Hello,

We build steering assemblies for a large maker of 1/10 scale radio-controlled cars. We need a standard-size digital servo with metal gears, 50,000 a year. Our customer reopens the price every year, so we must start at 8.50 euros ex works, lead included.

At 7.4 V it must pull 15 kg on a 10 mm arm (1.47 N m) and turn 60° in 0.14 s. It must hold a third of that torque for as long as asked, and survive a jammed wheel. Pulses of 1000 to 2000 microseconds command 45° each way. It must also run on 6.0 V. The receiver trips at 4 A.

The steering link runs along the case and both pulls and pushes, up to 147 N at the top of the spline. Free play at the horn should stay under 1°. Children turn the wheels by hand with the power off, and that must not upset the neutral position. The cars run in dust, but not in water.

Our tray is fixed. Its two halves close round the body and leave an opening of 41.5 x 20.6 mm, with 10 mm free below it at the shaft end for the lead. Four 6 mm rubber grommets sit on 49 x 10 mm centres. There is 31 mm of room below the tray face, and the top of the spline must stand 15 to 17 mm above it. Horns have the usual 25-tooth spline, 5.9 mm across, and an M3 screw. The lead is 300 mm long, with a JR plug. Please stay under 70 g.

You mould small plastics and cut small gears. As you told us, you can't grind a bore under 3 mm, and your moulds place one seat from another only within a 0.14 mm zone. Please design within that.

Regards,
Purchasing, steering assemblies

# The design

**What the steering asks of the shaft**

The stall torque is 147 N x 10 mm = 1.47 N m. The speed is 60° in 0.14 s, or 71 rpm. The link also bends the shaft, in either direction along the case. The tray leaves a body of 40.8 x 20.1 mm, widest at the lower seam. With the tabs' underside 27.5 above the base and the spline's top at 43.2, the spline stands 15.7 above the tray, plus the lower rim of the grommets, which may be up to 1.3 thick. Below, heights run from the base, and y runs along the case from its middle toward the shaft.

**Motor and ratio**

A brushed iron-core motor, 17 mm across and 19 long, just fits between 1.2 mm walls. A brushless motor would need six power transistors where this one needs four, and the price doesn't allow that for speed that nobody asks for.

The motor has 2.3 ohms and stalls on 3.0 A with lead and bridge. It gives 3.37 mN m per ampere beyond the 0.3 A that it runs free on, so 9.1 mN m at stall. Through 256 to 1 at an assumed 65% that is 1.5 N m. Its 18,200 rpm become 71 rpm at the output.

**Four stages on three axes**

Three stages would need about 6.3 to 1 each. With a 10-tooth pinion of module 0.6, the last wheel would be 38 mm across in a 20 mm case. Four stages of 53/9, 51/11, 36/10 and 26/10 keep every wheel under 17 mm.

Each stage on its own pair of axes would need five axes in a row. The output stands at y = 10.3, the middle pin at -0.7 and the motor at -10.0. One more axis, 9.3 further on, would lie in the end wall. So the gears go back and forth: the first and third turn on the middle pin, and the second turns on a far pin directly over the motor.

That pin must stand where the motor's pinion turns. A hood moulded on the deck covers the pinion, opens toward the first wheel and carries the pin. The second wheel has a hollow hub that passes over the hood and lifts its own pinion to the third wheel. From the deck up, the wheels begin at 24.45 (first), 25.95 (second), 27.7 (output) and 32.7 (third).

**Brass where the teeth allow it**

Brass cuts fast and needs no heat treatment, so the price favours it. The last mesh carries 1.47 N m / 7.8 mm = 188 N over 4.3 mm of face. With a form factor of 0.346 the root of the output wheel sees 188 / (4.3 x 0.6 x 0.346) = 210 MPa, against about 310 MPa yield, so for a single stall it can be brass.

With a tenth lost in the last mesh, the third wheel takes 1.47 / 2.6 / 0.9 = 0.63 N m, or 87 N on a 2 mm face of module 0.4. That is about 290 MPa before its negative shift thins the root, which is too close for brass. It is case-hardened 16MnCr5, and so is the second pinion that drives it. The first and second wheels are brass.

The other pinions drive brass and are cut from tempered 42CrMo4, so their bores stay as reamed. The hardened second pinion can't be ground inside, so it is reamed to 2.03 on its 2.0 pin, with room for the quench. In each of the three compound gears the pinion is pressed into a broached serration in its wheel, since one piece would leave the hob no run-out.

**Holding the output against the link**

The output wheel, shaft and spline are one brass piece in two ball bearings, 13.9 mm apart: 6 x 12 in the roof and 5 x 9 in the deck. The weakest section is the 5.2 neck round the 3.0 thread. The pull bends it with 147 x 4.45 = 654 N mm, or 53 MPa. The torque adds 60 MPa of shear, 117 MPa combined. With about half more for the groove's notch that is 175 MPa, under the 310 MPa yield.

With the link pulling toward the motor end, the tooth force partly opposes it at the upper bearing. The bearings then carry about 201 N above and 138 N below. Pulling the other way, the two add up and the upper bearing sees about 276 N. A 6 x 10 bearing would be smaller and cheaper, but its static rating near 218 N falls 58 N short. The 6 x 12 one is rated near 292 N, and the lower one near 169 N.

A 5 x 1 rubber ring sits in the neck and keeps dust out of the shaft hole. Stretched there it measures 7.17 across, in a hole of 7.05.

**A case that keeps the centres**

The deck in the middle of the case has to carry the motor, lower bearing, pins and sensor. So the case has three shells: a middle one with the deck, a top one with tabs and roof, and a bottom cover. All are moulded in PA6-GF30, which is stiff, and which repays its moulds at 50,000 a year. An aluminium middle would shed heat better, but holding torque costs under 1 W, so it isn't worth its price.

The motor's nose sits in a 5.02 bore in the same moulding as the middle pin, which fixes the first mesh. Two keys beside the last mesh locate the top shell lengthwise, so the laps can have play at their ends. Each seat lies within the 0.14 zone that the moulds can hold. Brass bushes spread the load at three of the four pin ends: the middle pin is pressed into one at its foot, and both pins slip into bushes in the roof. The lightly loaded foot of the far pin is pressed straight into the hood.

**Position, neutral and stop**

A potentiometer under the output costs less than a magnet and sensor chip. Its flatted shaft slides in a slot in the output's foot and takes no end load. Its track covers 220°, so a horn turned by hand could run past it. A 2 mm hardened pin therefore points down from the output wheel and meets blocks on the deck at 70° each way. In the roof, such blocks would bar the upper bearing's way to its seat.

At 90° the blocks could be only 2.3 mm long, since the first wheel has to slide in past them. At 70° they are 4.2 long, and stand over the bosses of the potentiometer's screws. At stall torque the pin takes 1.47 N m / 5.65 mm = 260 N, 2.0 above the deck. Behind the pin's cradle a block is 3.5 x 3.5 at its foot, so it sees 520 N mm / 7.15 mm³ = 73 MPa, against about 110 MPa for damp nylon.

**Electronics and wires**

One board lies beside the motor, between ledges above and posts below. It measures the current through a shunt, and the controller keeps the lead under the 3.5 A that the plug is rated for. Without that limit, a reversal at full speed could draw nearly 6 A and trip the receiver. Holding 0.49 N m takes 0.49 / 256 / 0.00337 = 0.57 A without friction, which helps when holding: 0.57² x 2.3 = 0.75 W. A stall heats the winding with 21 W, so the controller cuts it to 0.85 A, or 1.7 W, after 3 s.

Two wires go to the motor and three to the potentiometer, with slack to draw the board out. No wire crosses a moving joint. The lead leaves through a rubber boot at the lower seam, which takes 3.4 mm of the 10 left free for it below the tray.

**Building and opening it**

1. Press the deck bush and lower bearing into the middle shell, and screw in the potentiometer from below.
2. Slide the first gear under the hood and press the middle pin through it.
3. Fit the motor from below, with its pinion on, and its two screws from above. Press in the far pin.
4. Drop on the second gear, the output with the potentiometer centred, and the third gear. Grease them and add the top shell. Stretch the rubber ring over the spline into the neck.
5. Add the soldered board, boot and bottom cover. Four 2 x 30 screws from below close all three shells.

The same four screws open it for service. Before the top shell is lifted, the rubber ring has to be picked out of the neck, since the upper bearing can't pass it.

**Check against the brief**

- Pull of 15 kg at 10 mm, 7.4 V: 1.5 N m by calculation. That is only about 3% in hand, on an assumed efficiency, so it is to be tested. At 6.0 V it runs, with about 1.2 N m.
- Speed: missed. 60° takes 0.14 s at the free speed, which leaves nothing for starting and stopping. Before release the motor needs a faster winding. How much faster has to be worked out from the rotor's inertia, which the motor's maker must give. Fewer turns also give less torque per ampere, so the pull within the 3.5 A limit has to be worked out again. The new winding is then to be tested from rest and at full pull.
- Lasting hold and jammed wheel: winding temperature to be tested. The rotor's blow on the teeth when a wheel jams at speed isn't in the sums above, and has to be worked out from its inertia.
- Travel: met, 45° each way, kept by the controller.
- Current: met at stall with the present winding, 3.0 A against 4 A. In a reversal at full speed the controller keeps it under 3.5 A; to be tested.
- Link force: met by calculation both ways for a single full pull. Toward the shaft end, the worse way, the upper bearing has only about a twentieth in hand: 276 N against 292 N. Fatigue of the brass neck and teeth is still to be calculated, for a number of full pulls that the buyer must give.
- Free play: estimated at 0.85°, to be tested new and after repeated stalls.
- Neutral after turning by hand: met by geometry, the stop comes before the track's end. The stop's strength against rough hands is to be tested.
- Dust: lapped seams, the boot and the rubber ring round the shaft's neck; to be tested.
- Tray, grommets, horn, lead and plug: met. The case needs at most 27.5 of the 31 mm below the tray face, and its 40.8 x 20.1 body fits the opening of 41.5 x 20.6.
- Mass: met by calculation, about 68 g: 63 for the pieces, 4 for the lead's wires and 1 for the board's parts. That leaves only 2 g, so the first servos are to be weighed.
- Price: not costed. Bought parts, moulding, cutting and assembly have to be added up against the 8.50 euros before an offer. The brushed motor, brass wheels, potentiometer, bought pins and plastic case serve it.

Two weak spots remain. The brass flanks will bed in under repeated stalls. If that takes the free play past 1°, the output wheel needs a harder metal. And with seats placed only within 0.14 mm, I expect a few servos in a hundred with a tight mesh, which a test of the no-load current should find. How much thinner the teeth must be to free these, within the same 1°, has to be settled before release.

The model doesn't have the faster winding yet: it still has the present motor.

design.py (build123d, millimetres) builds the pieces and their assembly, and ends with product, the parts list, where each made piece names the folder of its shop programs. Its other words: bodies: what moves as one, the first standing still; joins: how the copies of a body hold; joints: a tree, each at 0 in the pose drawn; flexible: thin and springy; couples: gears, screws, belts and cables; cables: drawn only; order: each copy with the way it comes from, and how far; show: about six seconds of the product at work; in_place: wound, tied or threaded where it sits; yearly: how many are made in a year; spec: the ratings, loads, sizes and flows of such a product; drives: what moves each axis; tools: tool points with their payload; tolerances: datums, sizes and fits that matter, by piece. Part 1 of 2:

FILE: design.py
"""Standard-size digital servo, 15 kg cm: a brushed motor drives a 25-tooth output through four metal spur stages."""
import math
from typing import NamedTuple

from build123d import *


UP = (Align.CENTER, Align.CENTER, Align.MIN)
DOWN = (Align.CENTER, Align.CENTER, Align.MAX)


class Gear(NamedTuple):
    module: float
    teeth: int
    shift: float
    thinned: float  # taken off the tooth's thickness, for backlash
    topped: float = 0.0  # taken off the outside diameter, to keep a land on the tips or room round them

    @property
    def tip_d(self):
        return self.module * (self.teeth + 2 + 2 * self.shift) - self.topped

    @property
    def root_d(self):
        return self.module * (self.teeth - 2.5 + 2 * self.shift)


# ---- Gear train: 53/9 x 51/11 x 36/10 x 26/10 = 256 to 1
MOTOR_PINION, FIRST_WHEEL = Gear(0.3, 9, 0.45, 0.02, 0.07), Gear(0.3, 53, -0.45, 0.02)
FIRST_PINION, SECOND_WHEEL = Gear(0.3, 11, 0.4, 0.02), Gear(0.3, 51, -0.4, 0.02)
SECOND_PINION, THIRD_WHEEL = Gear(0.4, 10, 0.4, 0.015, 0.02), Gear(0.4, 36, -0.14, 0.015)  # the shifts spread this pair to the 9.3 of the others
THIRD_PINION, OUTPUT_WHEEL = Gear(0.6, 10, 0.35, 0.015), Gear(0.6, 26, 0, 0.01, 0.1)  # the pinion's shift spreads this pair to LAST_CENTRES; the brass teeth stay full
PRESSURE_ANGLE, LAST_CENTRES = 20, 11.0

# ---- Axes, on the centre line of the case
OUTPUT_Y = 10.3
MIDDLE_Y = OUTPUT_Y - LAST_CENTRES
MOTOR_Y = MIDDLE_Y - FIRST_WHEEL.module * (FIRST_WHEEL.teeth + MOTOR_PINION.teeth) / 2  # the far pin stands over the motor
TRAVEL = 45  # each way, for 1500 +-500 microseconds; the controller goes no further, and the stop pin, at STOP_ANGLE, only meets a horn turned by hand

# ---- Case; the three shells share one origin, the middle of the base
CASE_W, CASE_L, CASE_H, CORNER_R = 20.1, 40.8, 38.0, 1.4  # widest at the lower seam
WALL, RIB_T, DRAFT, SHOULDER_R, INSIDE_R = 1.2, 0.85, 0.5, 0.3, 0.5
BLEND_R, SEAM_BREAK = 0.25, 0.15
LOWER_SEAM, LOWER_LAP, UPPER_SEAM, UPPER_LAP = 4.2, 0.7, 23.3, 0.9
LOWER_LIP, UPPER_LIP = 0.5, 0.8  # outer wall left at each lap
LOWER_LAP_PLAY, UPPER_LAP_PLAY = (0.1, 0.15), (0.05, 0.2)  # at each side and at each end
KEY_X, KEY_Y, KEY_W = 7.3, 4.75, 1.2  # two keys beside the last mesh locate the top shell lengthwise
BASE_R = 0.8
DECK_Z, DECK_T = UPPER_SEAM + UPPER_LAP, 1.5
SHOULDER_Z, ROOF_Z, PLATFORM_Z = 34.2, 37.4, 37.8  # the roof is CASE_H high round the shaft, and ROOF_Z over the motor
ROOF_FOOT = (18.8, -17.6, 19.8, 1.4)  # width, from y, to y, corner radius
ROOF_TOP = (18.4, -12.7, 18.3, 0.9)
BEVEL_Z, BEVEL_Y, BEVEL_R = 37.2, 19.6, 1.3  # lower edge of the bevel across the roof's lead end
ROOM_FOOT, ROOM_TOP = (16.4, -16.8, 18.7, 1.0), (16.0, -13.5, 18.3, 0.8)  # inside the roof
STEP_Y, STEP_NOSE_R, STEP_DRAFT = 0.5, 3.2, 15
PLATFORM_W, PLATFORM_NOSE_R = 17.8, 2.1
BOSS_FOOT_D, BOSS_TOP_D, BOSS_Z, CROWN_D, CROWN_Z, SHAFT_HOLE_D = 15.0, 13.4, 39.0, 11.0, 39.3, 7.05
LABEL_Y, LABEL_W, LABEL_L, LABEL_R, LABEL_T = -6.9, 15.4, 10.4, 1.0, 0.15
RECESS_MARGIN, RECESS_DEPTH = 0.4, 0.2
TAB_Z, TAB_T, TAB_W, TAB_SPAN, TAB_R = 27.5, 2.5, 18.5, 54.0, 1.5
MOUNT_X, MOUNT_Y, MOUNT_D, MOUNT_SLOT = 10.0, 49.0, 4.5, 2.7  # standard servo tray pattern, for 6 mm grommets
RIB_W, RIB_H, RIB_TOE, RIB_R = 1.3, 1.9, 0.4, 0.3  # a gusset that falls from the case to the end of the tab

# ---- Case screws
SCREW_X, SCREW_Y, SCREW_D, SCREW_L = 7.7, 18.05, 2.0, 30
SCREW_SEAT_Z, SCREW_HOLE_D, COLUMN_R, HEAD_ROOM_R = 1.9, 2.2, 2.05, 2.1
PILOT = 0.85  # of a thread-forming screw's diameter, in glass-filled nylon

# ---- Heights in the gear room: underside and face width of each wheel
FIRST_Z, FIRST_B = 24.45, 1.0
SECOND_Z, SECOND_B = 25.95, 1.6
OUTPUT_Z, OUTPUT_B = 27.7, 4.5
THIRD_Z, THIRD_B = 32.7, 2.0
FIRST_TOP, HUB_TOP, SEAT_Z = 27.85, 32.2, 35.0  # the two bushes in the roof begin at SEAT_Z
FLOAT, ROOF_FLOAT, END_PLAY = 0.05, 0.1, 0.15  # gap under each compound gear; over the two upper ones; of the output between its bearings
PLAY, PILOT_PLAY, RUN = 0.05, 0.02, 0.01  # a side in a loose fit; on the diameter of a moulded pilot; on the diameter of a machined fit
PRESS, NYLON_PRESS, PIN_GRIP = 0.03, 0.05, 0.02  # interference of a serration; of a bearing in its moulded seat; of a pin in a blind hole
EDGE, RELIEF, LEAD_IN = 0.1, 0.2, 0.3
HOOD_TOP, HOOD_D, HOOD_LEG_D, HOOD_CEILING, HOOD_LEG_TOP, HOOD_LEG_REACH = 29.3, 4.7, 7.0, 26.1, 27.3, 0.8
HUB_D, HUB_ROOM_D = 10.0, 7.6

# ---- Compound gears: each pinion's teeth are topped to a serration, pressed into its broached wheel
FIRST_SPIGOT_D, SECOND_SPIGOT_D, THIRD_SPIGOT_D = 3.6, 4.4, 6.6
FIRST_HOLE_D, SECOND_HOLE_D, THIRD_HOLE_D = 3.0, 3.6, 5.2
PINION_TOP, SECOND_PINION_Z = SEAT_Z - ROOF_FLOAT, HOOD_TOP + FLOAT
FIRST_PINION_L = FIRST_TOP - FIRST_Z
SECOND_PINION_L, SECOND_SPIGOT_L = PINION_TOP - SECOND_PINION_Z, HUB_TOP - SECOND_PINION_Z
THIRD_PINION_L, THIRD_SPIGOT_L = PINION_TOP - FIRST_TOP - FLOAT, PINION_TOP - THIRD_Z
HUB_H, HUB_ROOM_H = HUB_TOP - SECOND_Z, HOOD_TOP + LEAD_IN - SECOND_Z

# ---- Pins, bushes and bearings
PIN_D, MIDDLE_PIN_L, FAR_PIN_L, FAR_PIN_Z = 2.0, 13.8, 9.8, 26.9  # each is pressed in at its foot, and slips into its bush in the roof
PIN_SLIP_D, PIN_PRESS_D = PIN_D + RUN, PIN_D - RUN
FIRST_BORE_D, THIRD_BORE_D = 2.02, 2.02  # these two pinions drive brass: they are cut from tempered bar, and reamed with room for their wheels' grip to close the bores
SECOND_BORE_D = 2.03  # too small for the grinder: reamed with room for the quench instead of honed after it
BUSH_D, BUSH_L, BUSH_SEAT_D, BUSH_BOSS_D = 3.5, 1.8, 3.47, 5.5  # the bushes are knurled
MIDDLE_PIN_Z = FIRST_Z - FLOAT - BUSH_L
UPPER_BEARING, LOWER_BEARING = (6, 12, 3), (5, 9, 2.5)  # MR126 and MR95: bore, outside, width
UPPER_BEARING_Z, LOWER_BEARING_Z = 35.1, 21.5  # pressed into roof and deck, 13.85 apart; the output slips into both
PIN_SEAT_BAND, BEARING_SEAT_BAND = [-0.035, 0.035], [-0.05, 0.05]  # limits on the diameters of the moulded seats
SEAT_POSITION, RUN_OUT = 0.14, 0.03  # diameters of the zones that hold a seat's axis, and a wheel's serration
RING_T, BEARING_FLOOR_T = 0.45, 1.1
STOP_D, STOP_L, STOP_R, STOP_DEPTH = 2.0, 6, 5.65, 3.4  # the pin is pressed to the floor of a blind hole
STOP_HOLE_D, STOP_Z = STOP_D - PIN_GRIP, OUTPUT_Z + STOP_DEPTH - STOP_L  # it points down from the output wheel
STOP_ANGLE = 70  # each way from neutral, where the pin meets its blocks
STOP_X, STOP_Y = STOP_R * math.sin(math.radians(STOP_ANGLE)), STOP_R * math.cos(math.radians(STOP_ANGLE))  # from the output's axis
BLOCK_TOP, BLOCK_FACE, BLOCK_L, BLOCK_X, BLOCK_W = 27.35, 0.35, 4.2, 6.65, 3.5  # clear of the lower bearing and of the first wheel's way in

# ---- Output shaft
SPLINE_TEETH, SPLINE_D, SPLINE_ROOT_D, SPLINE_LAND = 25, 5.9, 5.3, 0.12  # 25T servo horn standard
SPLINE_TOP = 43.2
OUTPUT_L, WHEEL_H = SPLINE_TOP - LOWER_BEARING_Z, OUTPUT_Z - LOWER_BEARING_Z  # from the foot of the shaft
NECK_Z, NECK_D, NECK_R = 38.75, 5.2, 0.75  # a round groove under the spline
SHAFT_RING_D, SHAFT_RING_T = 5, 1  # bore and thickness of the rubber ring in the neck; stretched there, it fills the shaft hole
COLLAR_D, COLLAR_TOP, STEM_D = 6.5, UPPER_BEARING_Z - END_PLAY, 5.5
JOURNAL_D, FOOT_D = UPPER_BEARING[0] - RUN, LOWER_BEARING[0] - RUN
HORN_SCREW_D, HORN_THREAD_L, HORN_TAP_D, HORN_HOLE_L, HORN_SINK_D = 3.0, 5.0, 2.5, 6.2, 3.4  # M3 horn screw
HORN_R = 10  # the arm at which a servo's pull is stated
SLOT_L, SLOT_R, SLOT_DEPTH = 3.7, 0.55, 2.4  # the potentiometer's flats slide in it, free of the output's end play

# ---- Motor
MOTOR_Z, MOTOR_D, MOTOR_L = 22.0, 17.0, 19.0
NOSE_D, NOSE_L, MOTOR_SHAFT_D, MOTOR_SHAFT_L = 5.0, 1.0, 1.5, 3.8
MAGNET_BORE_D, MOTOR_FRONT_T, STACK_Z, STACK_L, COMMUTATOR_D = 12.4, 2.4, -4.0, 9.0, 3.2
MOTOR_SCREW_X, MOTOR_SCREW_D, MOTOR_SCREW_L, MOTOR_TAP_L = 5.5, 1.6, 4, 2.3
TAG_X, TAG_W, TAG_L, TAG_T = 5.0, 1.6, 1.3, 0.4
MOTOR_PILOT_D = NOSE_D + PILOT_PLAY
MOTOR_PINION_B, MOTOR_PINION_BORE_D = 2.3, 1.48  # reamed H7, for a press fit on the h6 shaft
MOTOR_PINION_Z = MOTOR_Z + MOTOR_SHAFT_L - MOTOR_PINION_B  # flush with the shaft's end
CRADLE_R, CRADLE_T, CRADLE_LEG, RIB_DRAFT = 8.6, 1.15, 6.0, 0.6

# ---- Potentiometer
POT_Z, POT_W, POT_L, POT_H = LOWER_BEARING_Z - BEARING_FLOOR_T, 9.4, 11.0, 5.5
POT_SHAFT_D, POT_FLATS, POT_PILOT_D, POT_PILOT_L, POT_EAR_T, WIPER_D = 3.0, 1.5, 5.0, 0.6, 0.6, 8.0
POT_SCREW_X, POT_SCREW_D, POT_SCREW_L, POT_LUG_Y, POT_LUG_L = 6.5, 1.7, 5, 4.5, 1.5
POT_ANGLE = 220  # of its track
SLOT_W = POT_FLATS + RUN

# ---- Board
BOARD_Z, BOARD_T, BOARD_W, BOARD_FROM, BOARD_TO, BOARD_NOTCH_R = 8.4, 1.0, 17.2, -0.3, 18.9, 2.3
LEDGE_X, LEDGE_YS, LEDGE_T, BOARD_PLAY = 7.7, (0.8, 14.4), 1.1, 0.25
PAD_PITCH, PAD_HOLE_D = 2.0, 1.0
LEAD_PADS = [(k * PAD_PITCH, 14.0) for k in (-1, 0, 1)]  # signal, supply, ground
MOTOR_PADS = [(k * PAD_PITCH, 1.3) for k in (-0.5, 0.5)]
POT_PADS = [(k * PAD_PITCH, 17.2) for k in (-1, 0, 1)]  # ground, wiper, 3.3 V
LOOP_X, LOOP_Y, LOOP_Z, LOOP_R = 3.8, 7.5, 12.4, 3.3  # slack in the potentiometer's wires, to draw the board out

# ---- Lead
CORE_D, WIRE_D = 1.4, 1.0
NOTCH_W, NOTCH_H, BOOT_FLANGE, BOOT_NOSE_L = 6.0, 3.2, 0.8, 2.6
BOOT_SQUEEZE = 0.4  # the notch takes 18% off the rubber, which grips the lead
PLUG_L, PLUG_W, PLUG_T, PLUG_PITCH = 14.0, 7.9, 2.6, 2.54  # JR servo plug
PLUG_AT, PLUG_HEADING = (17.5, 31.0, PLUG_W / 2), 162
TIE_D, TIE_W, TIE_H, TIE_TURNS, TIE_PITCH = 1.7, 7.9, 6.1, 3, 2.1
TIE_AT, TIE_HEADING = (36.8, 20.0, (TIE_H + TIE_D) / 2), -35
# The signal core through the hank: x, y, z, and the degrees that the ribbon leans from standing on edge, its foot to the left
HANK = [(-0.6, 28.0, 6.3, -85), (1.8, 31.6, 9.0, -75), (5.0, 34.2, 10.7, -45), (10.0, 34.8, 11.2, -5), (16.5, 33.4, 9.2, 25), (24.0, 30.1, 6.5, 35),
        (30.7, 26.4, 5.3, 30), (38.0, 21.6, 5.3, 5), (46.9, 18.0, 4.8, 40), (59.4, 14.7, 3.8, 40), (67.9, 9.7, 3.5, 40), (70.1, 3.2, 3.5, 0),
        (65.9, -2.5, 3.5, -10), (57.9, -2.5, 3.5, -20), (50.1, 2.2, 3.5, -15), (42.3, 11.1, 4.6, -10), (35.5, 17.6, 5.3, 0), (26.4, 23.6, 4.8, -15),
        (18.1, 26.9, 4.0, -20), (10.5, 27.1, 4.0, -10), (6.0, 26.1, 4.3, 0), (3.2, 28.8, 4.8, 0), (6.0, 31.5, 5.3, 0), (10.5, 30.9, 5.9, 0),
        (16.7, 29.1, 6.2, 0), (27.8, 24.1, 5.4, 20), (36.2, 18.9, 5.3, 0), (43.4, 11.2, 5.8, 50), (52.8, 0.0, 7.2, 55), (60.0, -5.1, 7.6, 50),
        (66.5, -4.8, 7.6, 15), (69.2, 0.5, 7.6, -45), (65.9, 6.0, 7.4, -60), (58.0, 10.3, 6.5, -45), (46.5, 14.9, 5.6, -40), (37.1, 20.2, 5.3, 0),
        (29.2, 25.1, 5.3, -10), (22.5, 29.1, 5.8, 0)]


def lean(height):
    """What the draft takes off a side over this height."""
    return height * math.tan(math.radians(DRAFT))


def case_outline(z, inset=0.0, play=(0, 0)):
    """The case's outline at height z, set in by inset, and further by the play at its sides and ends."""
    inset += lean(abs(z - LOWER_SEAM))
    with BuildSketch(Plane.XY.offset(z)) as outline:
        RectangleRounded(CASE_W - 2 * (inset + play[0]), CASE_L - 2 * (inset + play[1]), max(CORNER_R - inset, 0.4))
    return outline.sketch


def corner_blocks(z, radius):
    """Four blocks that reach from the corners to this radius round the case screws."""
    reach = 3
    with BuildSketch(Plane.XY.offset(z)) as blocks:
        with GridLocations(2 * (SCREW_X + reach), 2 * (SCREW_Y + reach), 2, 2):
            RectangleRounded(2 * (radius + reach), 2 * (radius + reach), radius)
    return blocks.sketch


def room_outline(z):
    """The inside of a shell at height z, between the four screw columns."""
    return case_outline(z, WALL) - corner_blocks(z, COLUMN_R)


def roof_outline(z, width, y_from, y_to, radius):
    with BuildSketch(Plane.XY.offset(z)) as outline:
        with Locations((0, (y_from + y_to) / 2)):
            RectangleRounded(width, y_to - y_from, radius)
    return outline.sketch


def key_outlines(width, reach_x):
    """The two keys at the upper seam, from reach_x out into the side walls."""
    with BuildSketch(Plane.XY.offset(UPPER_SEAM)) as keys:
        with Locations((0, KEY_Y)):
            Rectangle(CASE_W - 1.5 * WALL, width)
            Rectangle(2 * reach_x, width, mode=Mode.SUBTRACT)
    return keys.sketch


def level_edges(shell, z):
    """The edges of the largest level face at height z."""
    return shell.faces().filter_by(Plane.XY).filter_by_position(Axis.Z, z - PLAY, z + PLAY).sort_by(SortBy.AREA)[-1].edges()


def tooth_outline(gear, tighter=0.0):
    """Involute teeth, one of them centred on +x."""
    pressure = math.radians(PRESSURE_ANGLE)
    base_r = gear.module * gear.teeth / 2 * math.cos(pressure)
    root_r, tip_r = gear.root_d / 2, gear.tip_d / 2
    thickness = gear.module * (math.pi / 2 + 2 * gear.shift * math.tan(pressure)) - gear.thinned - tighter
    involute = lambda angle: math.tan(angle) - angle
    half = lambda r: thickness / (gear.module * gear.teeth) + involute(pressure) - involute(math.acos(min(base_r / r, 1)))
    polar = lambda r, angle: (r * math.cos(angle), r * math.sin(angle))
    foot_r, pitch = root_r + gear.module / 4, 2 * math.pi / gear.teeth
    start_r = max(base_r, foot_r)
    flank = (start_r, (start_r + tip_r) / 2, tip_r)
    with BuildLine() as tooth:
        for side in (-1, 1):
            ThreePointArc(*(polar(r, side * half(r)) for r in flank))
            if start_r > foot_r:
                Line(*(polar(r, side * half(r)) for r in (foot_r, start_r)))
        ThreePointArc(*(polar(tip_r, k * half(tip_r)) for k in (-1, 0, 1)))
        ThreePointArc(polar(foot_r, half(foot_r)), polar(root_r, pitch / 2), polar(foot_r, pitch - half(foot_r)))
    with BuildSketch() as outline:
        make_face([edge.rotate(Axis.Z, 360 * k / gear.teeth) for k in range(gear.teeth) for edge in tooth.edges()])
    return outline.sketch


def serrated_hole(pinion, spigot_d, hole_d):
    """A drilled hole, broached to grip the topped teeth of a pinion on their tips and flanks."""
    with BuildSketch() as hole:
        Circle((spigot_d - PRESS) / 2)
        add(tooth_outline(pinion, PRESS), mode=Mode.INTERSECT)
        Circle(hole_d / 2)
    return hole.sketch


def spline_corners():
    """The outline of the horn spline: straight flanks between a land on each tooth and one in each gap."""
    pitch = 2 * math.pi / SPLINE_TEETH
    lands = [(d / 2, (k + at) * pitch + side * SPLINE_LAND / d) for k in range(SPLINE_TEETH) for d, at in ((SPLINE_D, 0), (SPLINE_ROOT_D, 0.5)) for side in (-1, 1)]
    return [(r * math.cos(angle), r * math.sin(angle)) for r, angle in lands]


# ---------------------------------------------------------------- shells

def make_top_shell():
    bearing_top, boss_z, seat_r = UPPER_BEARING_Z + UPPER_BEARING[2], UPPER_BEARING_Z - EDGE, (UPPER_BEARING[1] - NYLON_PRESS) / 2
    ceiling, tab_top = ROOF_Z - WALL, TAB_Z + TAB_T
    flare = -2 * lean(TAB_Z - UPPER_SEAM)  # the shell is parted under the tabs
    rise = (BEVEL_Z - SHOULDER_Z) / (CASE_H - SHOULDER_Z)
    bevel_w, bevel_from = (foot + rise * (top - foot) for foot, top in zip(ROOF_FOOT[:2], ROOF_TOP[:2]))
    with BuildPart() as roof:
        loft([roof_outline(SHOULDER_Z, *ROOF_FOOT), roof_outline(BEVEL_Z, bevel_w, bevel_from, BEVEL_Y, BEVEL_R), roof_outline(CASE_H, *ROOF_TOP)], ruled=True)
        fillet(level_edges(roof, CASE_H), BLEND_R)
    with BuildPart() as tabs:
        with BuildSketch(Plane.XY.offset(TAB_Z)):
            RectangleRounded(TAB_W, TAB_SPAN, TAB_R)
        extrude(amount=TAB_T, taper=DRAFT)
        fillet(level_edges(tabs, tab_top), BLEND_R)
        with BuildSketch(Plane.XY.offset(TAB_Z)):
            with GridLocations(MOUNT_X, MOUNT_Y, 2, 2):
                Circle(MOUNT_D / 2)
            with GridLocations(MOUNT_X, TAB_SPAN, 2, 2):
                Rectangle(MOUNT_SLOT, TAB_SPAN - MOUNT_Y)
        extrude(amount=TAB_T, taper=-DRAFT, mode=Mode.SUBTRACT)
    with BuildPart() as ribs:
        foot, toe = CASE_L / 2 - WALL / 2, TAB_SPAN / 2 - LEAD_IN
        with BuildSketch(Plane.YZ):
            Polygon((foot, tab_top), (toe, tab_top), (toe - RIB_TOE, tab_top + RIB_TOE), (foot, tab_top + RIB_H), align=None)
        extrude(amount=RIB_W / 2, both=True)
        fillet(ribs.edges().sort_by(SortBy.LENGTH)[-4:].group_by(Axis.Z)[-1], RIB_R)
        mirror(about=Plane.XZ)
    with BuildPart() as shell:
        loft([case_outline(UPPER_SEAM), case_outline(TAB_Z, flare), case_outline(SHOULDER_Z)], ruled=True)
        fillet(shell.faces().sort_by(Axis.Z)[-1].edges(), SHOULDER_R)
        add(roof)
        # the roof steps down round the middle pin, and a low platform with a nose over that pin carries the label
        with BuildSketch(Plane.XY.offset(CASE_H)):
            with Locations((0, STEP_Y)):
                Rectangle(CASE_W, CASE_L / 2, align=(Align.CENTER, Align.MAX))
            with Locations((0, MIDDLE_Y)):
                Circle(STEP_NOSE_R)
        extrude(amount=ROOF_Z - CASE_H, taper=STEP_DRAFT, mode=Mode.SUBTRACT)
        with BuildSketch(Plane.XY.offset(ROOF_Z)):
            with Locations((0, MIDDLE_Y)):
                RectangleRounded(PLATFORM_W, CASE_L / 2, LABEL_R, align=(Align.CENTER, Align.MAX))
                Circle(PLATFORM_NOSE_R)
        add(extrude(amount=PLATFORM_Z - ROOF_Z, taper=STEP_DRAFT, mode=Mode.PRIVATE) & roof.part)
        with BuildSketch(Plane.XY.offset(PLATFORM_Z)):
            with Locations((0, LABEL_Y)):
                RectangleRounded(LABEL_W + 2 * RECESS_MARGIN, LABEL_L + 2 * RECESS_MARGIN, LABEL_R)
        extrude(amount=-RECESS_DEPTH, mode=Mode.SUBTRACT)
        # coned shaft boss with its crown
        with Locations((0, OUTPUT_Y, CASE_H)):
            Cone(BOSS_FOOT_D / 2, BOSS_TOP_D / 2, BOSS_Z - CASE_H, align=UP)
        fillet(level_edges(shell, BOSS_Z), BLEND_R)
        with Locations((0, OUTPUT_Y, BOSS_Z)):
            Cone(CROWN_D / 2 + EDGE, CROWN_D / 2 - EDGE, CROWN_Z - BOSS_Z, align=UP)
        # mounting tabs with open holes, and a rib on each
        add(tabs)
        add(ribs)
        # gear room
        extrude(case_outline(UPPER_SEAM, UPPER_LIP) - corner_blocks(UPPER_SEAM, COLUMN_R), amount=UPPER_LAP + RELIEF, mode=Mode.SUBTRACT)
        extrude(room_outline(DECK_Z), amount=SHOULDER_Z - WALL - DECK_Z, taper=DRAFT, mode=Mode.SUBTRACT)
        attic = loft([roof_outline(SHOULDER_Z - WALL, *ROOM_FOOT), roof_outline(ceiling, *ROOM_TOP)], mode=Mode.PRIVATE)
        columns = extrude(corner_blocks(SHOULDER_Z - WALL, COLUMN_R + EDGE), amount=CASE_H - SHOULDER_Z, taper=-DRAFT, mode=Mode.PRIVATE)
        add(attic - columns, mode=Mode.SUBTRACT)
        fillet(level_edges(shell, ceiling), INSIDE_R)
        # two keys, which run up the walls as ribs
        extrude(key_outlines(KEY_W, KEY_X), amount=ceiling - UPPER_SEAM, taper=-DRAFT)
        # seats of the upper bearing and the two bushes
        with Locations((0, OUTPUT_Y, boss_z)):
            Cylinder(UPPER_BEARING[1] / 2 + WALL, ceiling - boss_z, align=UP)
            Cylinder(seat_r, bearing_top - boss_z, align=UP, mode=Mode.SUBTRACT)
            Cone(seat_r + RELIEF, seat_r, LEAD_IN, align=UP, mode=Mode.SUBTRACT)
        with Locations((0, OUTPUT_Y, bearing_top)):
            Cylinder(UPPER_BEARING[1] / 2 - 2 * RING_T, RELIEF, align=UP, mode=Mode.SUBTRACT)
            Cylinder(SHAFT_HOLE_D / 2, CROWN_Z - bearing_top, align=UP, mode=Mode.SUBTRACT)
        with Locations((0, MIDDLE_Y, SEAT_Z), (0, MOTOR_Y, SEAT_Z)):
            Cylinder(BUSH_BOSS_D / 2, ceiling - SEAT_Z, align=UP)
            Cylinder(BUSH_SEAT_D / 2, BUSH_L, align=UP, mode=Mode.SUBTRACT)
            Cone(BUSH_SEAT_D / 2 + RELIEF, BUSH_SEAT_D / 2, RELIEF, align=UP, mode=Mode.SUBTRACT)
        # pilot holes of the case screws
        with Locations((0, 0, UPPER_SEAM)), GridLocations(2 * SCREW_X, 2 * SCREW_Y, 2, 2):
            depth = SCREW_SEAT_Z + SCREW_L + 2 * LEAD_IN - UPPER_SEAM
            Cone((PILOT * SCREW_D + lean(depth)) / 2, (PILOT * SCREW_D - lean(depth)) / 2, depth, align=UP, mode=Mode.SUBTRACT)
            Cone(SCREW_HOLE_D / 2, PILOT * SCREW_D / 2, 2 * LEAD_IN, align=UP, mode=Mode.SUBTRACT)
    return shell.part


def make_middle_shell():
    bottom, under_deck = LOWER_SEAM - LOWER_LAP, DECK_Z - DECK_T
    seat_r = (LOWER_BEARING[1] - NYLON_PRESS) / 2
    with BuildPart() as shell:
        extrude(case_outline(LOWER_SEAM), amount=UPPER_SEAM - LOWER_SEAM, taper=DRAFT)
        chamfer(level_edges(shell, UPPER_SEAM), SEAM_BREAK)
        # a spigot with a lead-in at each seam; the upper one is notched for the keys
        extrude(case_outline(LOWER_SEAM, LOWER_LIP, LOWER_LAP_PLAY), amount=-LOWER_LAP)
        chamfer(level_edges(shell, bottom), RELIEF)
        spigot = case_outline(UPPER_SEAM, UPPER_LIP, UPPER_LAP_PLAY) - corner_blocks(UPPER_SEAM, COLUMN_R + UPPER_LAP_PLAY[1])
        extrude(spigot - key_outlines(KEY_W + 2 * PILOT_PLAY, KEY_X - RELIEF), amount=UPPER_LAP)
        chamfer(level_edges(shell, DECK_Z), LEAD_IN)
        extrude(room_outline(bottom), amount=under_deck - bottom, taper=DRAFT, mode=Mode.SUBTRACT)
        fillet(level_edges(shell, under_deck), INSIDE_R)
        # wall of the motor pocket, and the ledges of the board
        with BuildSketch(Plane.XY.offset(under_deck)):
            with Locations((0, MOTOR_Y)):
                Circle(CRADLE_R + CRADLE_T)
                Rectangle(CASE_W - WALL, 2 * (CRADLE_LEG + CRADLE_T))
                Circle(CRADLE_R, mode=Mode.SUBTRACT)
                with Locations((0, CRADLE_LEG)):
                    Rectangle(CASE_W, CASE_L, align=(Align.CENTER, Align.MAX), mode=Mode.SUBTRACT)
        extrude(amount=under_deck - BOARD_Z, dir=(0, 0, -1), taper=RIB_DRAFT)
        with BuildSketch(Plane.XY.offset(BOARD_Z + BOARD_T)):
            with Locations(*((0, y) for y in LEDGE_YS)):
                Rectangle(CASE_W - WALL, RIB_T)
                Rectangle(2 * LEDGE_X, RIB_T, mode=Mode.SUBTRACT)
        extrude(amount=under_deck - BOARD_Z - BOARD_T, taper=-DRAFT)
        # pad that the motor is drawn against, and the floor under the middle bush
        with BuildSketch(Plane.XY.offset(MOTOR_Z)):
            with Locations((0, MOTOR_Y)):
                SlotCenterToCenter(2 * MOTOR_SCREW_X, 2 * COLUMN_R)
                Circle(HOOD_LEG_D / 2 + LEAD_IN)
            with Locations((0, MIDDLE_Y)):
                Circle(BUSH_BOSS_D / 2)
        extrude(amount=under_deck - MOTOR_Z)
        with Locations((0, MIDDLE_Y, FIRST_Z - FLOAT)):
            Cylinder(BUSH_BOSS_D / 2, DECK_T, align=DOWN)
            Cylinder(BUSH_SEAT_D / 2, BUSH_L, align=DOWN, mode=Mode.SUBTRACT)
            Cone(BUSH_SEAT_D / 2, BUSH_SEAT_D / 2 + RELIEF, RELIEF, align=DOWN, mode=Mode.SUBTRACT)
        # hood over the motor pinion: open toward the first wheel, it carries the far pin
        with BuildSketch(Plane.XY.offset(DECK_Z)):
            with Locations((0, MOTOR_Y)):
                Circle(HOOD_LEG_D / 2)
            with Locations((0, MOTOR_Y + HOOD_LEG_REACH)):
                Rectangle(HOOD_LEG_D, HOOD_LEG_D, align=(Align.CENTER, Align.MIN), mode=Mode.SUBTRACT)
        extrude(amount=HOOD_LEG_TOP - DECK_Z, taper=DRAFT)
        with Locations((0, MOTOR_Y, HOOD_CEILING)):
            Cone(HOOD_D / 2, HOOD_D / 2 - PLAY, HOOD_TOP - HOOD_CEILING, align=UP)
        with Locations((0, MOTOR_Y, HOOD_TOP)):
            Cylinder((PIN_D - PIN_GRIP) / 2, HOOD_TOP - FAR_PIN_Z, align=DOWN, mode=Mode.SUBTRACT)
            Cone(PIN_D / 2 - LEAD_IN, PIN_D / 2 + RELIEF, LEAD_IN + RELIEF, align=DOWN, mode=Mode.SUBTRACT)
        # pilot of the motor's nose, which fixes the first mesh, and the holes of its screws
        with Locations((0, MOTOR_Y, MOTOR_Z + NOSE_L)):
            Cone(MOTOR_PILOT_D / 2, MOTOR_PILOT_D / 2 - PLAY, HOOD_CEILING - MOTOR_Z - NOSE_L, align=UP, mode=Mode.SUBTRACT)
        with Locations((0, MOTOR_Y, MOTOR_Z)):
            Cylinder(MOTOR_PILOT_D / 2, NOSE_L, align=UP, mode=Mode.SUBTRACT)
            Cone(MOTOR_PILOT_D / 2 + LEAD_IN, MOTOR_PILOT_D / 2, LEAD_IN, align=UP, mode=Mode.SUBTRACT)
            with GridLocations(2 * MOTOR_SCREW_X, 0, 2, 1):
                Cylinder(MOTOR_SCREW_D / 2 + EDGE, DECK_Z - MOTOR_Z, align=UP, mode=Mode.SUBTRACT)
        # cup of the lower bearing, whose floor pilots the potentiometer on the same axis
        with Locations((0, OUTPUT_Y, POT_Z)):
            Cone(seat_r + WALL, seat_r + WALL + PLAY, under_deck - POT_Z, align=UP)
            Cylinder((POT_PILOT_D + PILOT_PLAY) / 2, BEARING_FLOOR_T, align=UP, mode=Mode.SUBTRACT)
            Cone(POT_PILOT_D / 2 + RELIEF, POT_PILOT_D / 2, RELIEF, align=UP, mode=Mode.SUBTRACT)
        with Locations((0, OUTPUT_Y, LOWER_BEARING_Z)):
            Cylinder(seat_r, DECK_Z - LOWER_BEARING_Z, align=UP, mode=Mode.SUBTRACT)
            Cylinder(LOWER_BEARING[1] / 2 - 2 * RING_T, RELIEF, align=DOWN, mode=Mode.SUBTRACT)
        with Locations((0, OUTPUT_Y, DECK_Z)):
            Cone(seat_r, seat_r + LEAD_IN, LEAD_IN, align=DOWN, mode=Mode.SUBTRACT)
        # two blocks on the deck, each with a cradle for the stop pin
        with BuildSketch(Plane.XY.offset(DECK_Z)):
            with Locations((0, OUTPUT_Y + STOP_Y - BLOCK_FACE - BLOCK_L / 2)), GridLocations(2 * BLOCK_X, 0, 2, 1):
                Rectangle(BLOCK_W, BLOCK_L)
        extrude(amount=BLOCK_TOP - DECK_Z, taper=DRAFT)
        with Locations((0, OUTPUT_Y + STOP_Y, DECK_Z)), GridLocations(2 * STOP_X, 0, 2, 1):
            Cylinder((STOP_D + PLAY) / 2, BLOCK_TOP - DECK_Z, align=UP, mode=Mode.SUBTRACT)
        # bosses of the potentiometer's screws
        ear_z = POT_Z - POT_H + POT_EAR_T
        with BuildSketch(Plane.XY.offset(ear_z)):
            with Locations((0, OUTPUT_Y)):
                Rectangle(CASE_W - WALL, 2 * POT_SCREW_D)
                Rectangle(POT_W + LEAD_IN, 2 * POT_SCREW_D, mode=Mode.SUBTRACT)
        extrude(amount=under_deck - ear_z, taper=-DRAFT)
        with Locations((0, OUTPUT_Y, ear_z)), GridLocations(2 * POT_SCREW_X, 0, 2, 1):
            Cylinder(PILOT * POT_SCREW_D / 2, POT_SCREW_L, align=UP, mode=Mode.SUBTRACT)
        # holes of the case screws, and the upper half of the boot's notch
        with Locations((0, 0, bottom)), GridLocations(2 * SCREW_X, 2 * SCREW_Y, 2, 2):
            half = (UPPER_SEAM - bottom) / 2
            Cone(SCREW_HOLE_D / 2 + EDGE, SCREW_HOLE_D / 2, half, align=UP, mode=Mode.SUBTRACT)
            with Locations((0, 0, half)):
                Cone(SCREW_HOLE_D / 2, SCREW_HOLE_D / 2 + EDGE, half, align=UP, mode=Mode.SUBTRACT)
        with Locations((0, CASE_L / 2, LOWER_SEAM)):
            Box(NOTCH_W, 3 * WALL, NOTCH_H, mode=Mode.SUBTRACT)
    return shell.part


def make_bottom_cover():
    pad_z = LOWER_SEAM - LOWER_LAP
    with BuildPart() as cover:
        extrude(case_outline(LOWER_SEAM), amount=-LOWER_SEAM, taper=DRAFT)
        fillet(cover.faces().sort_by(Axis.Z)[0].edges(), BASE_R)
        # tray with a pad over each screw head
        extrude(case_outline(LOWER_SEAM, LOWER_LIP), amount=-LOWER_LAP, mode=Mode.SUBTRACT)
        extrude(room_outline(pad_z), amount=-LOWER_LAP, mode=Mode.SUBTRACT)
        extrude(case_outline(pad_z - LOWER_LAP, WALL) - corner_blocks(pad_z - LOWER_LAP, HEAD_ROOM_R + RIB_T), amount=WALL + LOWER_LAP - pad_z, mode=Mode.SUBTRACT)
        fillet(level_edges(cover, WALL), INSIDE_R)
        extrude(corner_blocks(0, HEAD_ROOM_R), amount=SCREW_SEAT_Z, mode=Mode.SUBTRACT)
        with GridLocations(2 * SCREW_X, 2 * SCREW_Y, 2, 2):
            Cylinder(SCREW_HOLE_D / 2, pad_z, align=UP, mode=Mode.SUBTRACT)
        # posts that keep the board under its ledges
        with BuildSketch(Plane.XY.offset(WALL)):
            with Locations(*((0, y) for y in LEDGE_YS)), GridLocations(2 * LEDGE_X + LEDGE_T - EDGE, 0, 2, 1):
                Rectangle(LEDGE_T, WALL + LEAD_IN)
        extrude(amount=BOARD_Z - BOARD_PLAY - WALL, taper=DRAFT)
        with BuildSketch(Plane.XY.offset(WALL)):
            with Locations(*((0, y) for y in LEDGE_YS)), GridLocations(CASE_W - 2 * WALL, 0, 2, 1):
                Rectangle(WALL, RIB_T)
        extrude(amount=pad_z - WALL)
        # lower half of the boot's notch
        with Locations((0, CASE_L / 2, LOWER_SEAM)):
            Box(NOTCH_W, 3 * WALL, NOTCH_H, mode=Mode.SUBTRACT)
    return cover.part


def make_boot():
    """Along z from the inside of the case's wall."""
    with BuildPart() as boot:
        with BuildSketch(Plane.XY, Plane.XY.offset(WALL + BOOT_FLANGE)):
            RectangleRounded(NOTCH_W + 2 * BOOT_FLANGE, NOTCH_H + 2 * BOOT_FLANGE, BOOT_FLANGE)
        extrude(amount=-BOOT_FLANGE)
        Box(NOTCH_W + BOOT_SQUEEZE, NOTCH_H + BOOT_SQUEEZE, WALL, align=UP)
        with BuildSketch(Plane.XY.offset(WALL + BOOT_FLANGE)):
            RectangleRounded(NOTCH_W + LEAD_IN, NOTCH_H + LEAD_IN, BOOT_FLANGE)
        extrude(amount=BOOT_NOSE_L, taper=4)
        with BuildSketch():
            SlotOverall(3 * CORE_D, CORE_D)
        extrude(amount=CASE_W, both=True, mode=Mode.SUBTRACT)
    return boot.part


def make_label():
    with BuildPart() as label:
        with BuildSketch():
            RectangleRounded(LABEL_W, LABEL_L, LABEL_R)
        extrude(amount=LABEL_T)
    return label.part


# ---------------------------------------------------------------- gears

def make_output_gear():
    """Foot, wheel, journal and spline in one, from the foot's end; the stop pin's hole lies on +x."""
    foot_h, collar_h, neck_h = LOWER_BEARING[2], COLLAR_TOP - LOWER_BEARING_Z, NECK_Z - LOWER_BEARING_Z
    with BuildPart() as gear:
        with BuildSketch(Plane.XY.offset(neck_h)):
            Polygon(*spline_corners(), align=None)
        extrude(amount=OUTPUT_L - neck_h)
        with Locations((0, 0, OUTPUT_L)):
            Cone(SPLINE_D / 2 - RELIEF + OUTPUT_L, SPLINE_D / 2 - RELIEF, OUTPUT_L, align=DOWN, mode=Mode.INTERSECT)
        # foot, stem, collar, journal, neck and wheel
        with BuildSketch(Plane.XZ):
            Polygon((0, 0), (FOOT_D / 2 - RELIEF, 0), (FOOT_D / 2, RELIEF), (FOOT_D / 2, foot_h), (STEM_D / 2, foot_h), (STEM_D / 2, WHEEL_H), (COLLAR_D / 2, WHEEL_H),
                    (COLLAR_D / 2, collar_h), (JOURNAL_D / 2, collar_h), (JOURNAL_D / 2, neck_h), (0, neck_h), align=None)
        revolve(axis=Axis.Z)
        with Locations((0, 0, neck_h)):
            Torus(NECK_D / 2 + NECK_R, NECK_R, mode=Mode.SUBTRACT)
        with BuildSketch(Plane.XY.offset(WHEEL_H)):
            add(tooth_outline(OUTPUT_WHEEL))
        extrude(amount=OUTPUT_B)
        # hole of the horn screw
        with Locations((0, 0, OUTPUT_L)):
            Cylinder(HORN_SCREW_D / 2, HORN_THREAD_L, align=DOWN, mode=Mode.SUBTRACT)
            CounterSinkHole(HORN_TAP_D / 2, HORN_SINK_D / 2, HORN_HOLE_L, 90)
        # drive slot with its lead-in, and the stop pin's hole
        with BuildSketch():
            RectangleRounded(SLOT_L, SLOT_W, SLOT_R)
        extrude(amount=SLOT_DEPTH, mode=Mode.SUBTRACT)
        chamfer(gear.faces().sort_by(Axis.Z)[0].inner_wires()[0].edges(), RELIEF)
        with Locations((STOP_R, 0, WHEEL_H)):
            Cylinder(STOP_HOLE_D / 2, STOP_DEPTH, align=UP, mode=Mode.SUBTRACT)
    return gear.part


def plain_wheel(wheel, width, hole):
    with BuildPart() as gear:
        extrude(tooth_outline(wheel), amount=width)
        extrude(hole, amount=width, mode=Mode.SUBTRACT)
    return gear.part


def spigot_pinion(pinion, length, spigot_d, spigot_l, bore_d):
    """A pinion whose teeth are topped from z = 0 to spigot_l; its wheel is pressed on up to that shoulder."""
    outside = pinion.tip_d / 2 + EDGE
    with BuildPart() as gear:
        extrude(tooth_outline(pinion), amount=length)
        with BuildSketch(Plane.XZ):
            Polygon((spigot_d / 2 - RELIEF, 0), (outside, 0), (outside, spigot_l), (spigot_d / 2, spigot_l), (spigot_d / 2, RELIEF), align=None)
        revolve(axis=Axis.Z, mode=Mode.SUBTRACT)
        Cylinder(bore_d / 2, length, align=UP, mode=Mode.SUBTRACT)
    return gear.part


def make_first_wheel():
    return plain_wheel(FIRST_WHEEL, FIRST_B, serrated_hole(FIRST_PINION, FIRST_SPIGOT_D, FIRST_HOLE_D))


def make_first_pinion():
    return spigot_pinion(FIRST_PINION, FIRST_PINION_L, FIRST_SPIGOT_D, FIRST_B, FIRST_BORE_D)


def make_second_wheel():
    """Its hollow hub covers the hood and lifts the pinion to the third wheel."""
    with BuildPart() as gear:
        extrude(tooth_outline(SECOND_WHEEL), amount=SECOND_B)
        Cylinder(HUB_D / 2, HUB_H, align=UP)
        chamfer(gear.faces().sort_by(Axis.Z)[-1].edges(), LEAD_IN)
        Cylinder(HUB_ROOM_D / 2, HUB_ROOM_H, align=UP, mode=Mode.SUBTRACT)
        extrude(serrated_hole(SECOND_PINION, SECOND_SPIGOT_D, SECOND_HOLE_D), amount=HUB_H, mode=Mode.SUBTRACT)
    return gear.part


def make_second_pinion():
    return spigot_pinion(SECOND_PINION, SECOND_PINION_L, SECOND_SPIGOT_D, SECOND_SPIGOT_L, SECOND_BORE_D)


def make_third_wheel():
    return plain_wheel(THIRD_WHEEL, THIRD_B, serrated_hole(THIRD_PINION, THIRD_SPIGOT_D, THIRD_HOLE_D))


def make_third_pinion():
    return spigot_pinion(THIRD_PINION, THIRD_PINION_L, THIRD_SPIGOT_D, THIRD_SPIGOT_L, THIRD_BORE_D)


def make_motor_pinion():
    with BuildPart() as gear:
        extrude(tooth_outline(MOTOR_PINION), amount=MOTOR_PINION_B)
        Cylinder(MOTOR_PINION_BORE_D / 2, MOTOR_PINION_B, align=UP, mode=Mode.SUBTRACT)
        Cone(MOTOR_PINION_BORE_D / 2 + EDGE, MOTOR_PINION_BORE_D / 2, EDGE, align=UP, mode=Mode.SUBTRACT)
    return gear.part


def knurled_bush(bore_d):
    with BuildPart() as bush:
        Cylinder(BUSH_D / 2, BUSH_L, align=UP)
        chamfer(bush.faces().sort_by(Axis.Z)[0].edges(), RELIEF)
        with Locations((0, 0, BUSH_L)):
            CounterSinkHole(bore_d / 2, bore_d / 2 + RELIEF, BUSH_L, 90)
    return bush.part


def make_pin_bush():
    return knurled_bush(PIN_SLIP_D)


def make_deck_bush():
    return knurled_bush(PIN_PRESS_D)


# ---------------------------------------------------------------- electrics

def board_outline():
    with BuildSketch() as outline:
        with Locations((0, BOARD_FROM)):
            Rectangle(BOARD_W, BOARD_TO - BOARD_FROM, align=(Align.CENTER, Align.MIN))
        add(corner_blocks(0, BOARD_NOTCH_R), mode=Mode.SUBTRACT)
    return outline.sketch


def make_board():
    with BuildPart() as board:
        extrude(board_outline(), amount=BOARD_T)
        with Locations(*LEAD_PADS, *MOTOR_PADS, *POT_PADS):
            Hole(PAD_HOLE_D / 2)
    return board.part


def make_motor():
    """Can, magnets, end plate and brushes; the front face is z = 0."""
    with BuildPart() as motor:
        Cylinder(MOTOR_D / 2, MOTOR_L, align=DOWN)
        fillet(motor.edges().filter_by(GeomType.CIRCLE), 2 * LEAD_IN)
        with Locations((0, 0, NOSE_L)):
            Cylinder(NOSE_D / 2, MOTOR_L + 2 * NOSE_L, align=DOWN)
        with Locations((0, 0, -MOTOR_FRONT_T)):
            Cylinder(MAGNET_BORE_D / 2, MOTOR_L - MOTOR_FRONT_T - NOSE_L, align=DOWN, mode=Mode.SUBTRACT)
        with Locations((0, 0, -MOTOR_L)):
            with GridLocations(2 * TAG_X, 0, 2, 1):
                Box(TAG_W, TAG_T, TAG_L, align=DOWN)
            with GridLocations(COMMUTATOR_D + TAG_W + 2 * PLAY, 0, 2, 1):
                Box(TAG_W, TAG_W, COMMUTATOR_D, align=UP)
        Hole((MOTOR_SHAFT_D + PRESS) / 2)
        with GridLocations(2 * MOTOR_SCREW_X, 0, 2, 1):
            Cylinder(MOTOR_SCREW_D / 2, MOTOR_TAP_L, align=DOWN, mode=Mode.SUBTRACT)
    return motor.part


def make_motor_rotor():
    """Shaft, three-pole stack, windings and commutator."""
    stack_r, shoe_t, pole_w = MAGNET_BORE_D / 2 - LEAD_IN, 0.9, 1.8
    with BuildPart() as rotor:
        with Locations((0, 0, MOTOR_SHAFT_L)):
            Cylinder(MOTOR_SHAFT_D / 2, MOTOR_SHAFT_L + MOTOR_L + NOSE_L - EDGE, align=DOWN)
        chamfer(rotor.edges().filter_by(GeomType.CIRCLE), RELIEF)
        with BuildSketch(Plane.XY.offset(STACK_Z)):
            Circle(stack_r)
            with PolarLocations(stack_r, 3, 60):
                Rectangle(stack_r + shoe_t, pole_w, mode=Mode.SUBTRACT)
        extrude(amount=-STACK_L)
        with Locations((0, 0, STACK_Z - STACK_L / 2)), PolarLocations(stack_r / 2, 3):
            Box(stack_r - 2 * shoe_t - 1, 2 * pole_w, STACK_L + 2 * shoe_t + 1)
        with Locations((0, 0, -MOTOR_FRONT_T - EDGE)):
            Cylinder(COMMUTATOR_D / 2, MOTOR_L - MOTOR_FRONT_T - NOSE_L - 2 * EDGE, align=DOWN)
    return rotor.part


def make_potentiometer():
    """The front face is z = 0; the back plate has two screw ears and three lugs."""
    with BuildPart() as pot:
        with BuildSketch():
            RectangleRounded(POT_W, POT_L, 1)
        extrude(amount=-POT_H)
        Cylinder(POT_PILOT_D / 2, POT_PILOT_L, align=UP)
        with BuildSketch(Plane.XY.offset(-POT_H)):
            SlotCenterToCenter(2 * POT_SCREW_X, 2 * POT_SCREW_D)
            with GridLocations(2 * POT_SCREW_X, 0, 2, 1):
                Circle(POT_SCREW_D / 2 + EDGE, mode=Mode.SUBTRACT)
        extrude(amount=POT_EAR_T)
        with Locations((0, POT_LUG_Y, -POT_H)), GridLocations(PAD_PITCH, 0, 3, 1):
            Box(WIRE_D, TAG_T, POT_LUG_L, align=DOWN)
        with Locations((0, 0, -POT_H / 2)):
            Cylinder(WIPER_D / 2 + EDGE, POT_H / 4 + 2 * FLOAT, mode=Mode.SUBTRACT)
            Cylinder((POT_SHAFT_D + PRESS) / 2, POT_H, align=UP, mode=Mode.SUBTRACT)
    return pot.part


def make_potentiometer_shaft():
    """Wiper disc and shaft, with two flats for the slot in the output gear."""
    flats_z = LOWER_BEARING_Z - LEAD_IN - POT_Z
    with BuildPart() as shaft:
        with Locations((0, 0, -POT_H / 2)):
            Cylinder(WIPER_D / 2, POT_H / 4)
            Cylinder(POT_SHAFT_D / 2, flats_z + POT_H / 2, align=UP)
        with BuildSketch(Plane.XY.offset(flats_z)):
            Circle(POT_SHAFT_D / 2)
            Rectangle(2 * POT_SHAFT_D, POT_FLATS, mode=Mode.INTERSECT)
        extrude(amount=SLOT_DEPTH)
        chamfer(shaft.faces().sort_by(Axis.Z)[-1].edges(), LEAD_IN)
    return shaft.part


def make_plug():
    """The wires enter at x = 0; three sockets open at the far end, and each has a latch window."""
    with BuildPart() as plug:
        Box(PLUG_L, PLUG_T, PLUG_W, align=(Align.MIN, Align.CENTER, Align.CENTER))
        chamfer(plug.edges().filter_by(Axis.X).group_by(Axis.Y)[0], 2 * LEAD_IN)
        with Locations(*((0, 0, k * PLUG_PITCH) for k in (-1, 0, 1))):
            Box(PLUG_L / 3, CORE_D + EDGE, CORE_D + EDGE, mode=Mode.SUBTRACT)
            with Locations((PLUG_L, 0)):
                Box(PLUG_L, WIRE_D, WIRE_D, mode=Mode.SUBTRACT)
            with Locations((0.55 * PLUG_L, -PLUG_T / 2)):
                Box(PLUG_PITCH, WIRE_D, CORE_D, mode=Mode.SUBTRACT)
    return plug.part


# ---------------------------------------------------------------- standard parts

def make_inner_ring(bore, outside, width):
    with BuildPart() as ring:
        Cylinder(bore / 2 + RING_T, width, align=UP)
        Cylinder(bore / 2, width, align=UP, mode=Mode.SUBTRACT)
        chamfer(ring.edges().filter_by(GeomType.CIRCLE).group_by(SortBy.RADIUS)[0], EDGE)
    return ring.part

def make_outer_ring(bore, outside, width):
    with BuildPart() as ring:
        Cylinder(outside / 2, width, align=UP)
        chamfer(ring.edges().filter_by(GeomType.CIRCLE), 1.5 * EDGE)
        Cylinder(outside / 2 - RING_T, width, align=UP, mode=Mode.SUBTRACT)
        with Locations((0, 0, width / 2)):
            Cylinder(outside / 2 - RING_T, width - 2 * RELIEF)
            Cylinder(bore / 2 + RING_T + PRESS, width, mode=Mode.SUBTRACT)
    return ring.part


def make_shaft_ring():
    """Drawn unstretched, so the shaft's neck bites into its bore."""
    with BuildPart() as ring:
        Torus((SHAFT_RING_D + SHAFT_RING_T) / 2, SHAFT_RING_T / 2)
    return ring.part


def make_dowel(d, length):
    with BuildPart() as dowel:
        Cylinder(d / 2, length, align=UP)
        chamfer(dowel.edges().filter_by(GeomType.CIRCLE), d / 10)
    return dowel.part


def make_pan_screw(d, length, tapping):
    """Pan head with a cross recess; a thread-forming screw has a point."""
    head_r, head_h = (0.95 * d, 0.83 * d) if tapping else (d, 0.81 * d)
    tip_r, tip_l = (0.1 * d, 0.8 * d) if tapping else (0.38 * d, 0.12 * d)
    with BuildPart() as screw:
        with BuildSketch(Plane.XZ):
            with BuildLine():
                Polyline((0.62 * d, head_h), (0, head_h), (0, -length), (tip_r, -length), (d / 2, tip_l - length), (d / 2, 0), (head_r, 0), (head_r, head_h / 2))
                TangentArc((head_r, head_h / 2), (0.62 * d, head_h), tangent=(0, 1))
            make_face()
        revolve(axis=Axis.Z)
        with BuildSketch(Plane.XZ, Plane.YZ):
            Polygon((-d / 2, head_h), (-d / 8, head_h / 4), (d / 8, head_h / 4), (d / 2, head_h), align=None)
        extrude(amount=d / 8, both=True, mode=Mode.SUBTRACT)
    return screw.part


def make_twist_tie():
    """Coated wire wound round the hank, which runs along x."""
    full = lambda value: math.copysign(abs(value) ** 0.7, value)
    turns = [k / 16 for k in range(16 * TIE_TURNS + 3)]
    with BuildPart() as tie:
        with BuildLine() as path:
            Spline(*((TIE_PITCH * (t - TIE_TURNS / 2), TIE_W / 2 * full(math.cos(math.tau * t)), -TIE_H / 2 * full(math.sin(math.tau * t))) for t in turns))
        with BuildSketch(Plane(path.line @ 0, z_dir=path.line % 0)):
            Circle(TIE_D / 2)
        sweep(path=path.line)
    return tie.part


# ---------------------------------------------------------------- placing and wiring

def meshed(angle, gear, mate, toward):
    """The angle at which mate meshes with gear, which stands at angle and sees it in the direction toward."""
    return (toward + 180 + 180 / mate.teeth - (angle - toward) * gear.teeth / mate.teeth) % (360 / mate.teeth)


OUTPUT_ANGLE = 90  # neutral: the stop pin stands opposite the third gear
THIRD_ANGLE = meshed(OUTPUT_ANGLE, OUTPUT_WHEEL, THIRD_PINION, -90)
SECOND_ANGLE = meshed(THIRD_ANGLE, THIRD_WHEEL, SECOND_PINION, -90)
FIRST_ANGLE = meshed(SECOND_ANGLE, SECOND_WHEEL, FIRST_PINION, 90)
MOTOR_ANGLE = meshed(FIRST_ANGLE, FIRST_WHEEL, MOTOR_PINION, -90)
OVER = Location((0, 0, 0), (180, 0, 0))


def at(y, z, angle=0, x=0):
    return Location((x, y, z), (0, 0, angle))


def cable(d, finish, *way):
    return {"d": d, "finish": finish, "through": [["case", [round(v, 2) for v in point], [round(v, 3) for v in Vector(heading).normalized()]] for point, heading in way]}


def lead_core(k, finish):
    """Core k of the ribbon (0 is the signal), from its pad through the boot and the hank to the plug."""
    x, spine = (k - 1) * CORE_D, [Vector(point[:3]) for point in HANK]
    plug = Location(PLUG_AT, (0, 0, PLUG_HEADING))
    socket, boot_end = (plug * Pos(0, 0, (1 - k) * PLUG_PITCH)).position, Vector(x, CASE_L / 2 + BOOT_FLANGE + BOOT_NOSE_L, LOWER_SEAM)
    hank = []
    for before, point, after, (*_, leaning) in zip([boot_end, *spine], spine, [*spine[1:], Vector(PLUG_AT) + Vector(0, 0, PLUG_PITCH)], HANK):
        heading = ((point - before).normalized() + (after - point).normalized()).normalized()
        left = Vector(0, 0, 1).cross(heading).normalized()
        across = left * math.sin(math.radians(leaning)) + left.cross(heading) * math.cos(math.radians(leaning))
        hank.append((point + across * k * CORE_D, heading))
    return cable(CORE_D, finish, ((*LEAD_PADS[k], BOARD_Z), (0, 0, -1)), ((x, CASE_L / 2 - WALL - BOOT_FLANGE, LOWER_SEAM), (0, 1, 0)), (boot_end, (0, 1, 0)),
                 *hank, (socket, plug.x_axis.direction))


def motor_wire(pad, finish):
    x, y = pad
    z, bend = MOTOR_Z - MOTOR_L - TAG_L + WIRE_D / 2, 3.4 * WIRE_D
    return cable(WIRE_D, finish, ((math.copysign(TAG_X, x), MOTOR_Y + TAG_T / 2, z), (0, 1, 0)), ((x, y - bend, z), (0, 1, 0)), ((x, y, z + bend), (0, 0, 1)), ((x, y, BOARD_Z), (0, 0, 1)))


def pot_wire(k, finish):
    """From its pad over the board, and back in a loop to its lug."""
    x, y = POT_PADS[k]
    out_x, lug_z = LOOP_X + k * PAD_PITCH, POT_Z - POT_H - POT_LUG_L + WIRE_D / 2
    turn = Vector(x - out_x, 0, lug_z - LOOP_Z)
    return cable(WIRE_D, finish, ((x, y, BOARD_Z + BOARD_T), (0, 0, 1)), (((x + out_x) / 2, y - LOOP_R, LOOP_Z + LOOP_R / 3), (1, -1, 0)), ((out_x, LOOP_Y, LOOP_Z), (0, -1, 0)),
                 (Vector(out_x, LOOP_Y - LOOP_R, LOOP_Z) + turn / 2, turn), ((x, LOOP_Y, lug_z), (0, 1, 0)), ((x, OUTPUT_Y + POT_LUG_Y - TAG_T / 2, lug_z), (0, 1, 0)))


if __name__ == "__main__":
    bush, case_screw = make_pin_bush(), make_pan_screw(SCREW_D, SCREW_L, True)
    motor_screw, pot_screw = make_pan_screw(MOTOR_SCREW_D, MOTOR_SCREW_L, False), make_pan_screw(POT_SCREW_D, POT_SCREW_L, True)
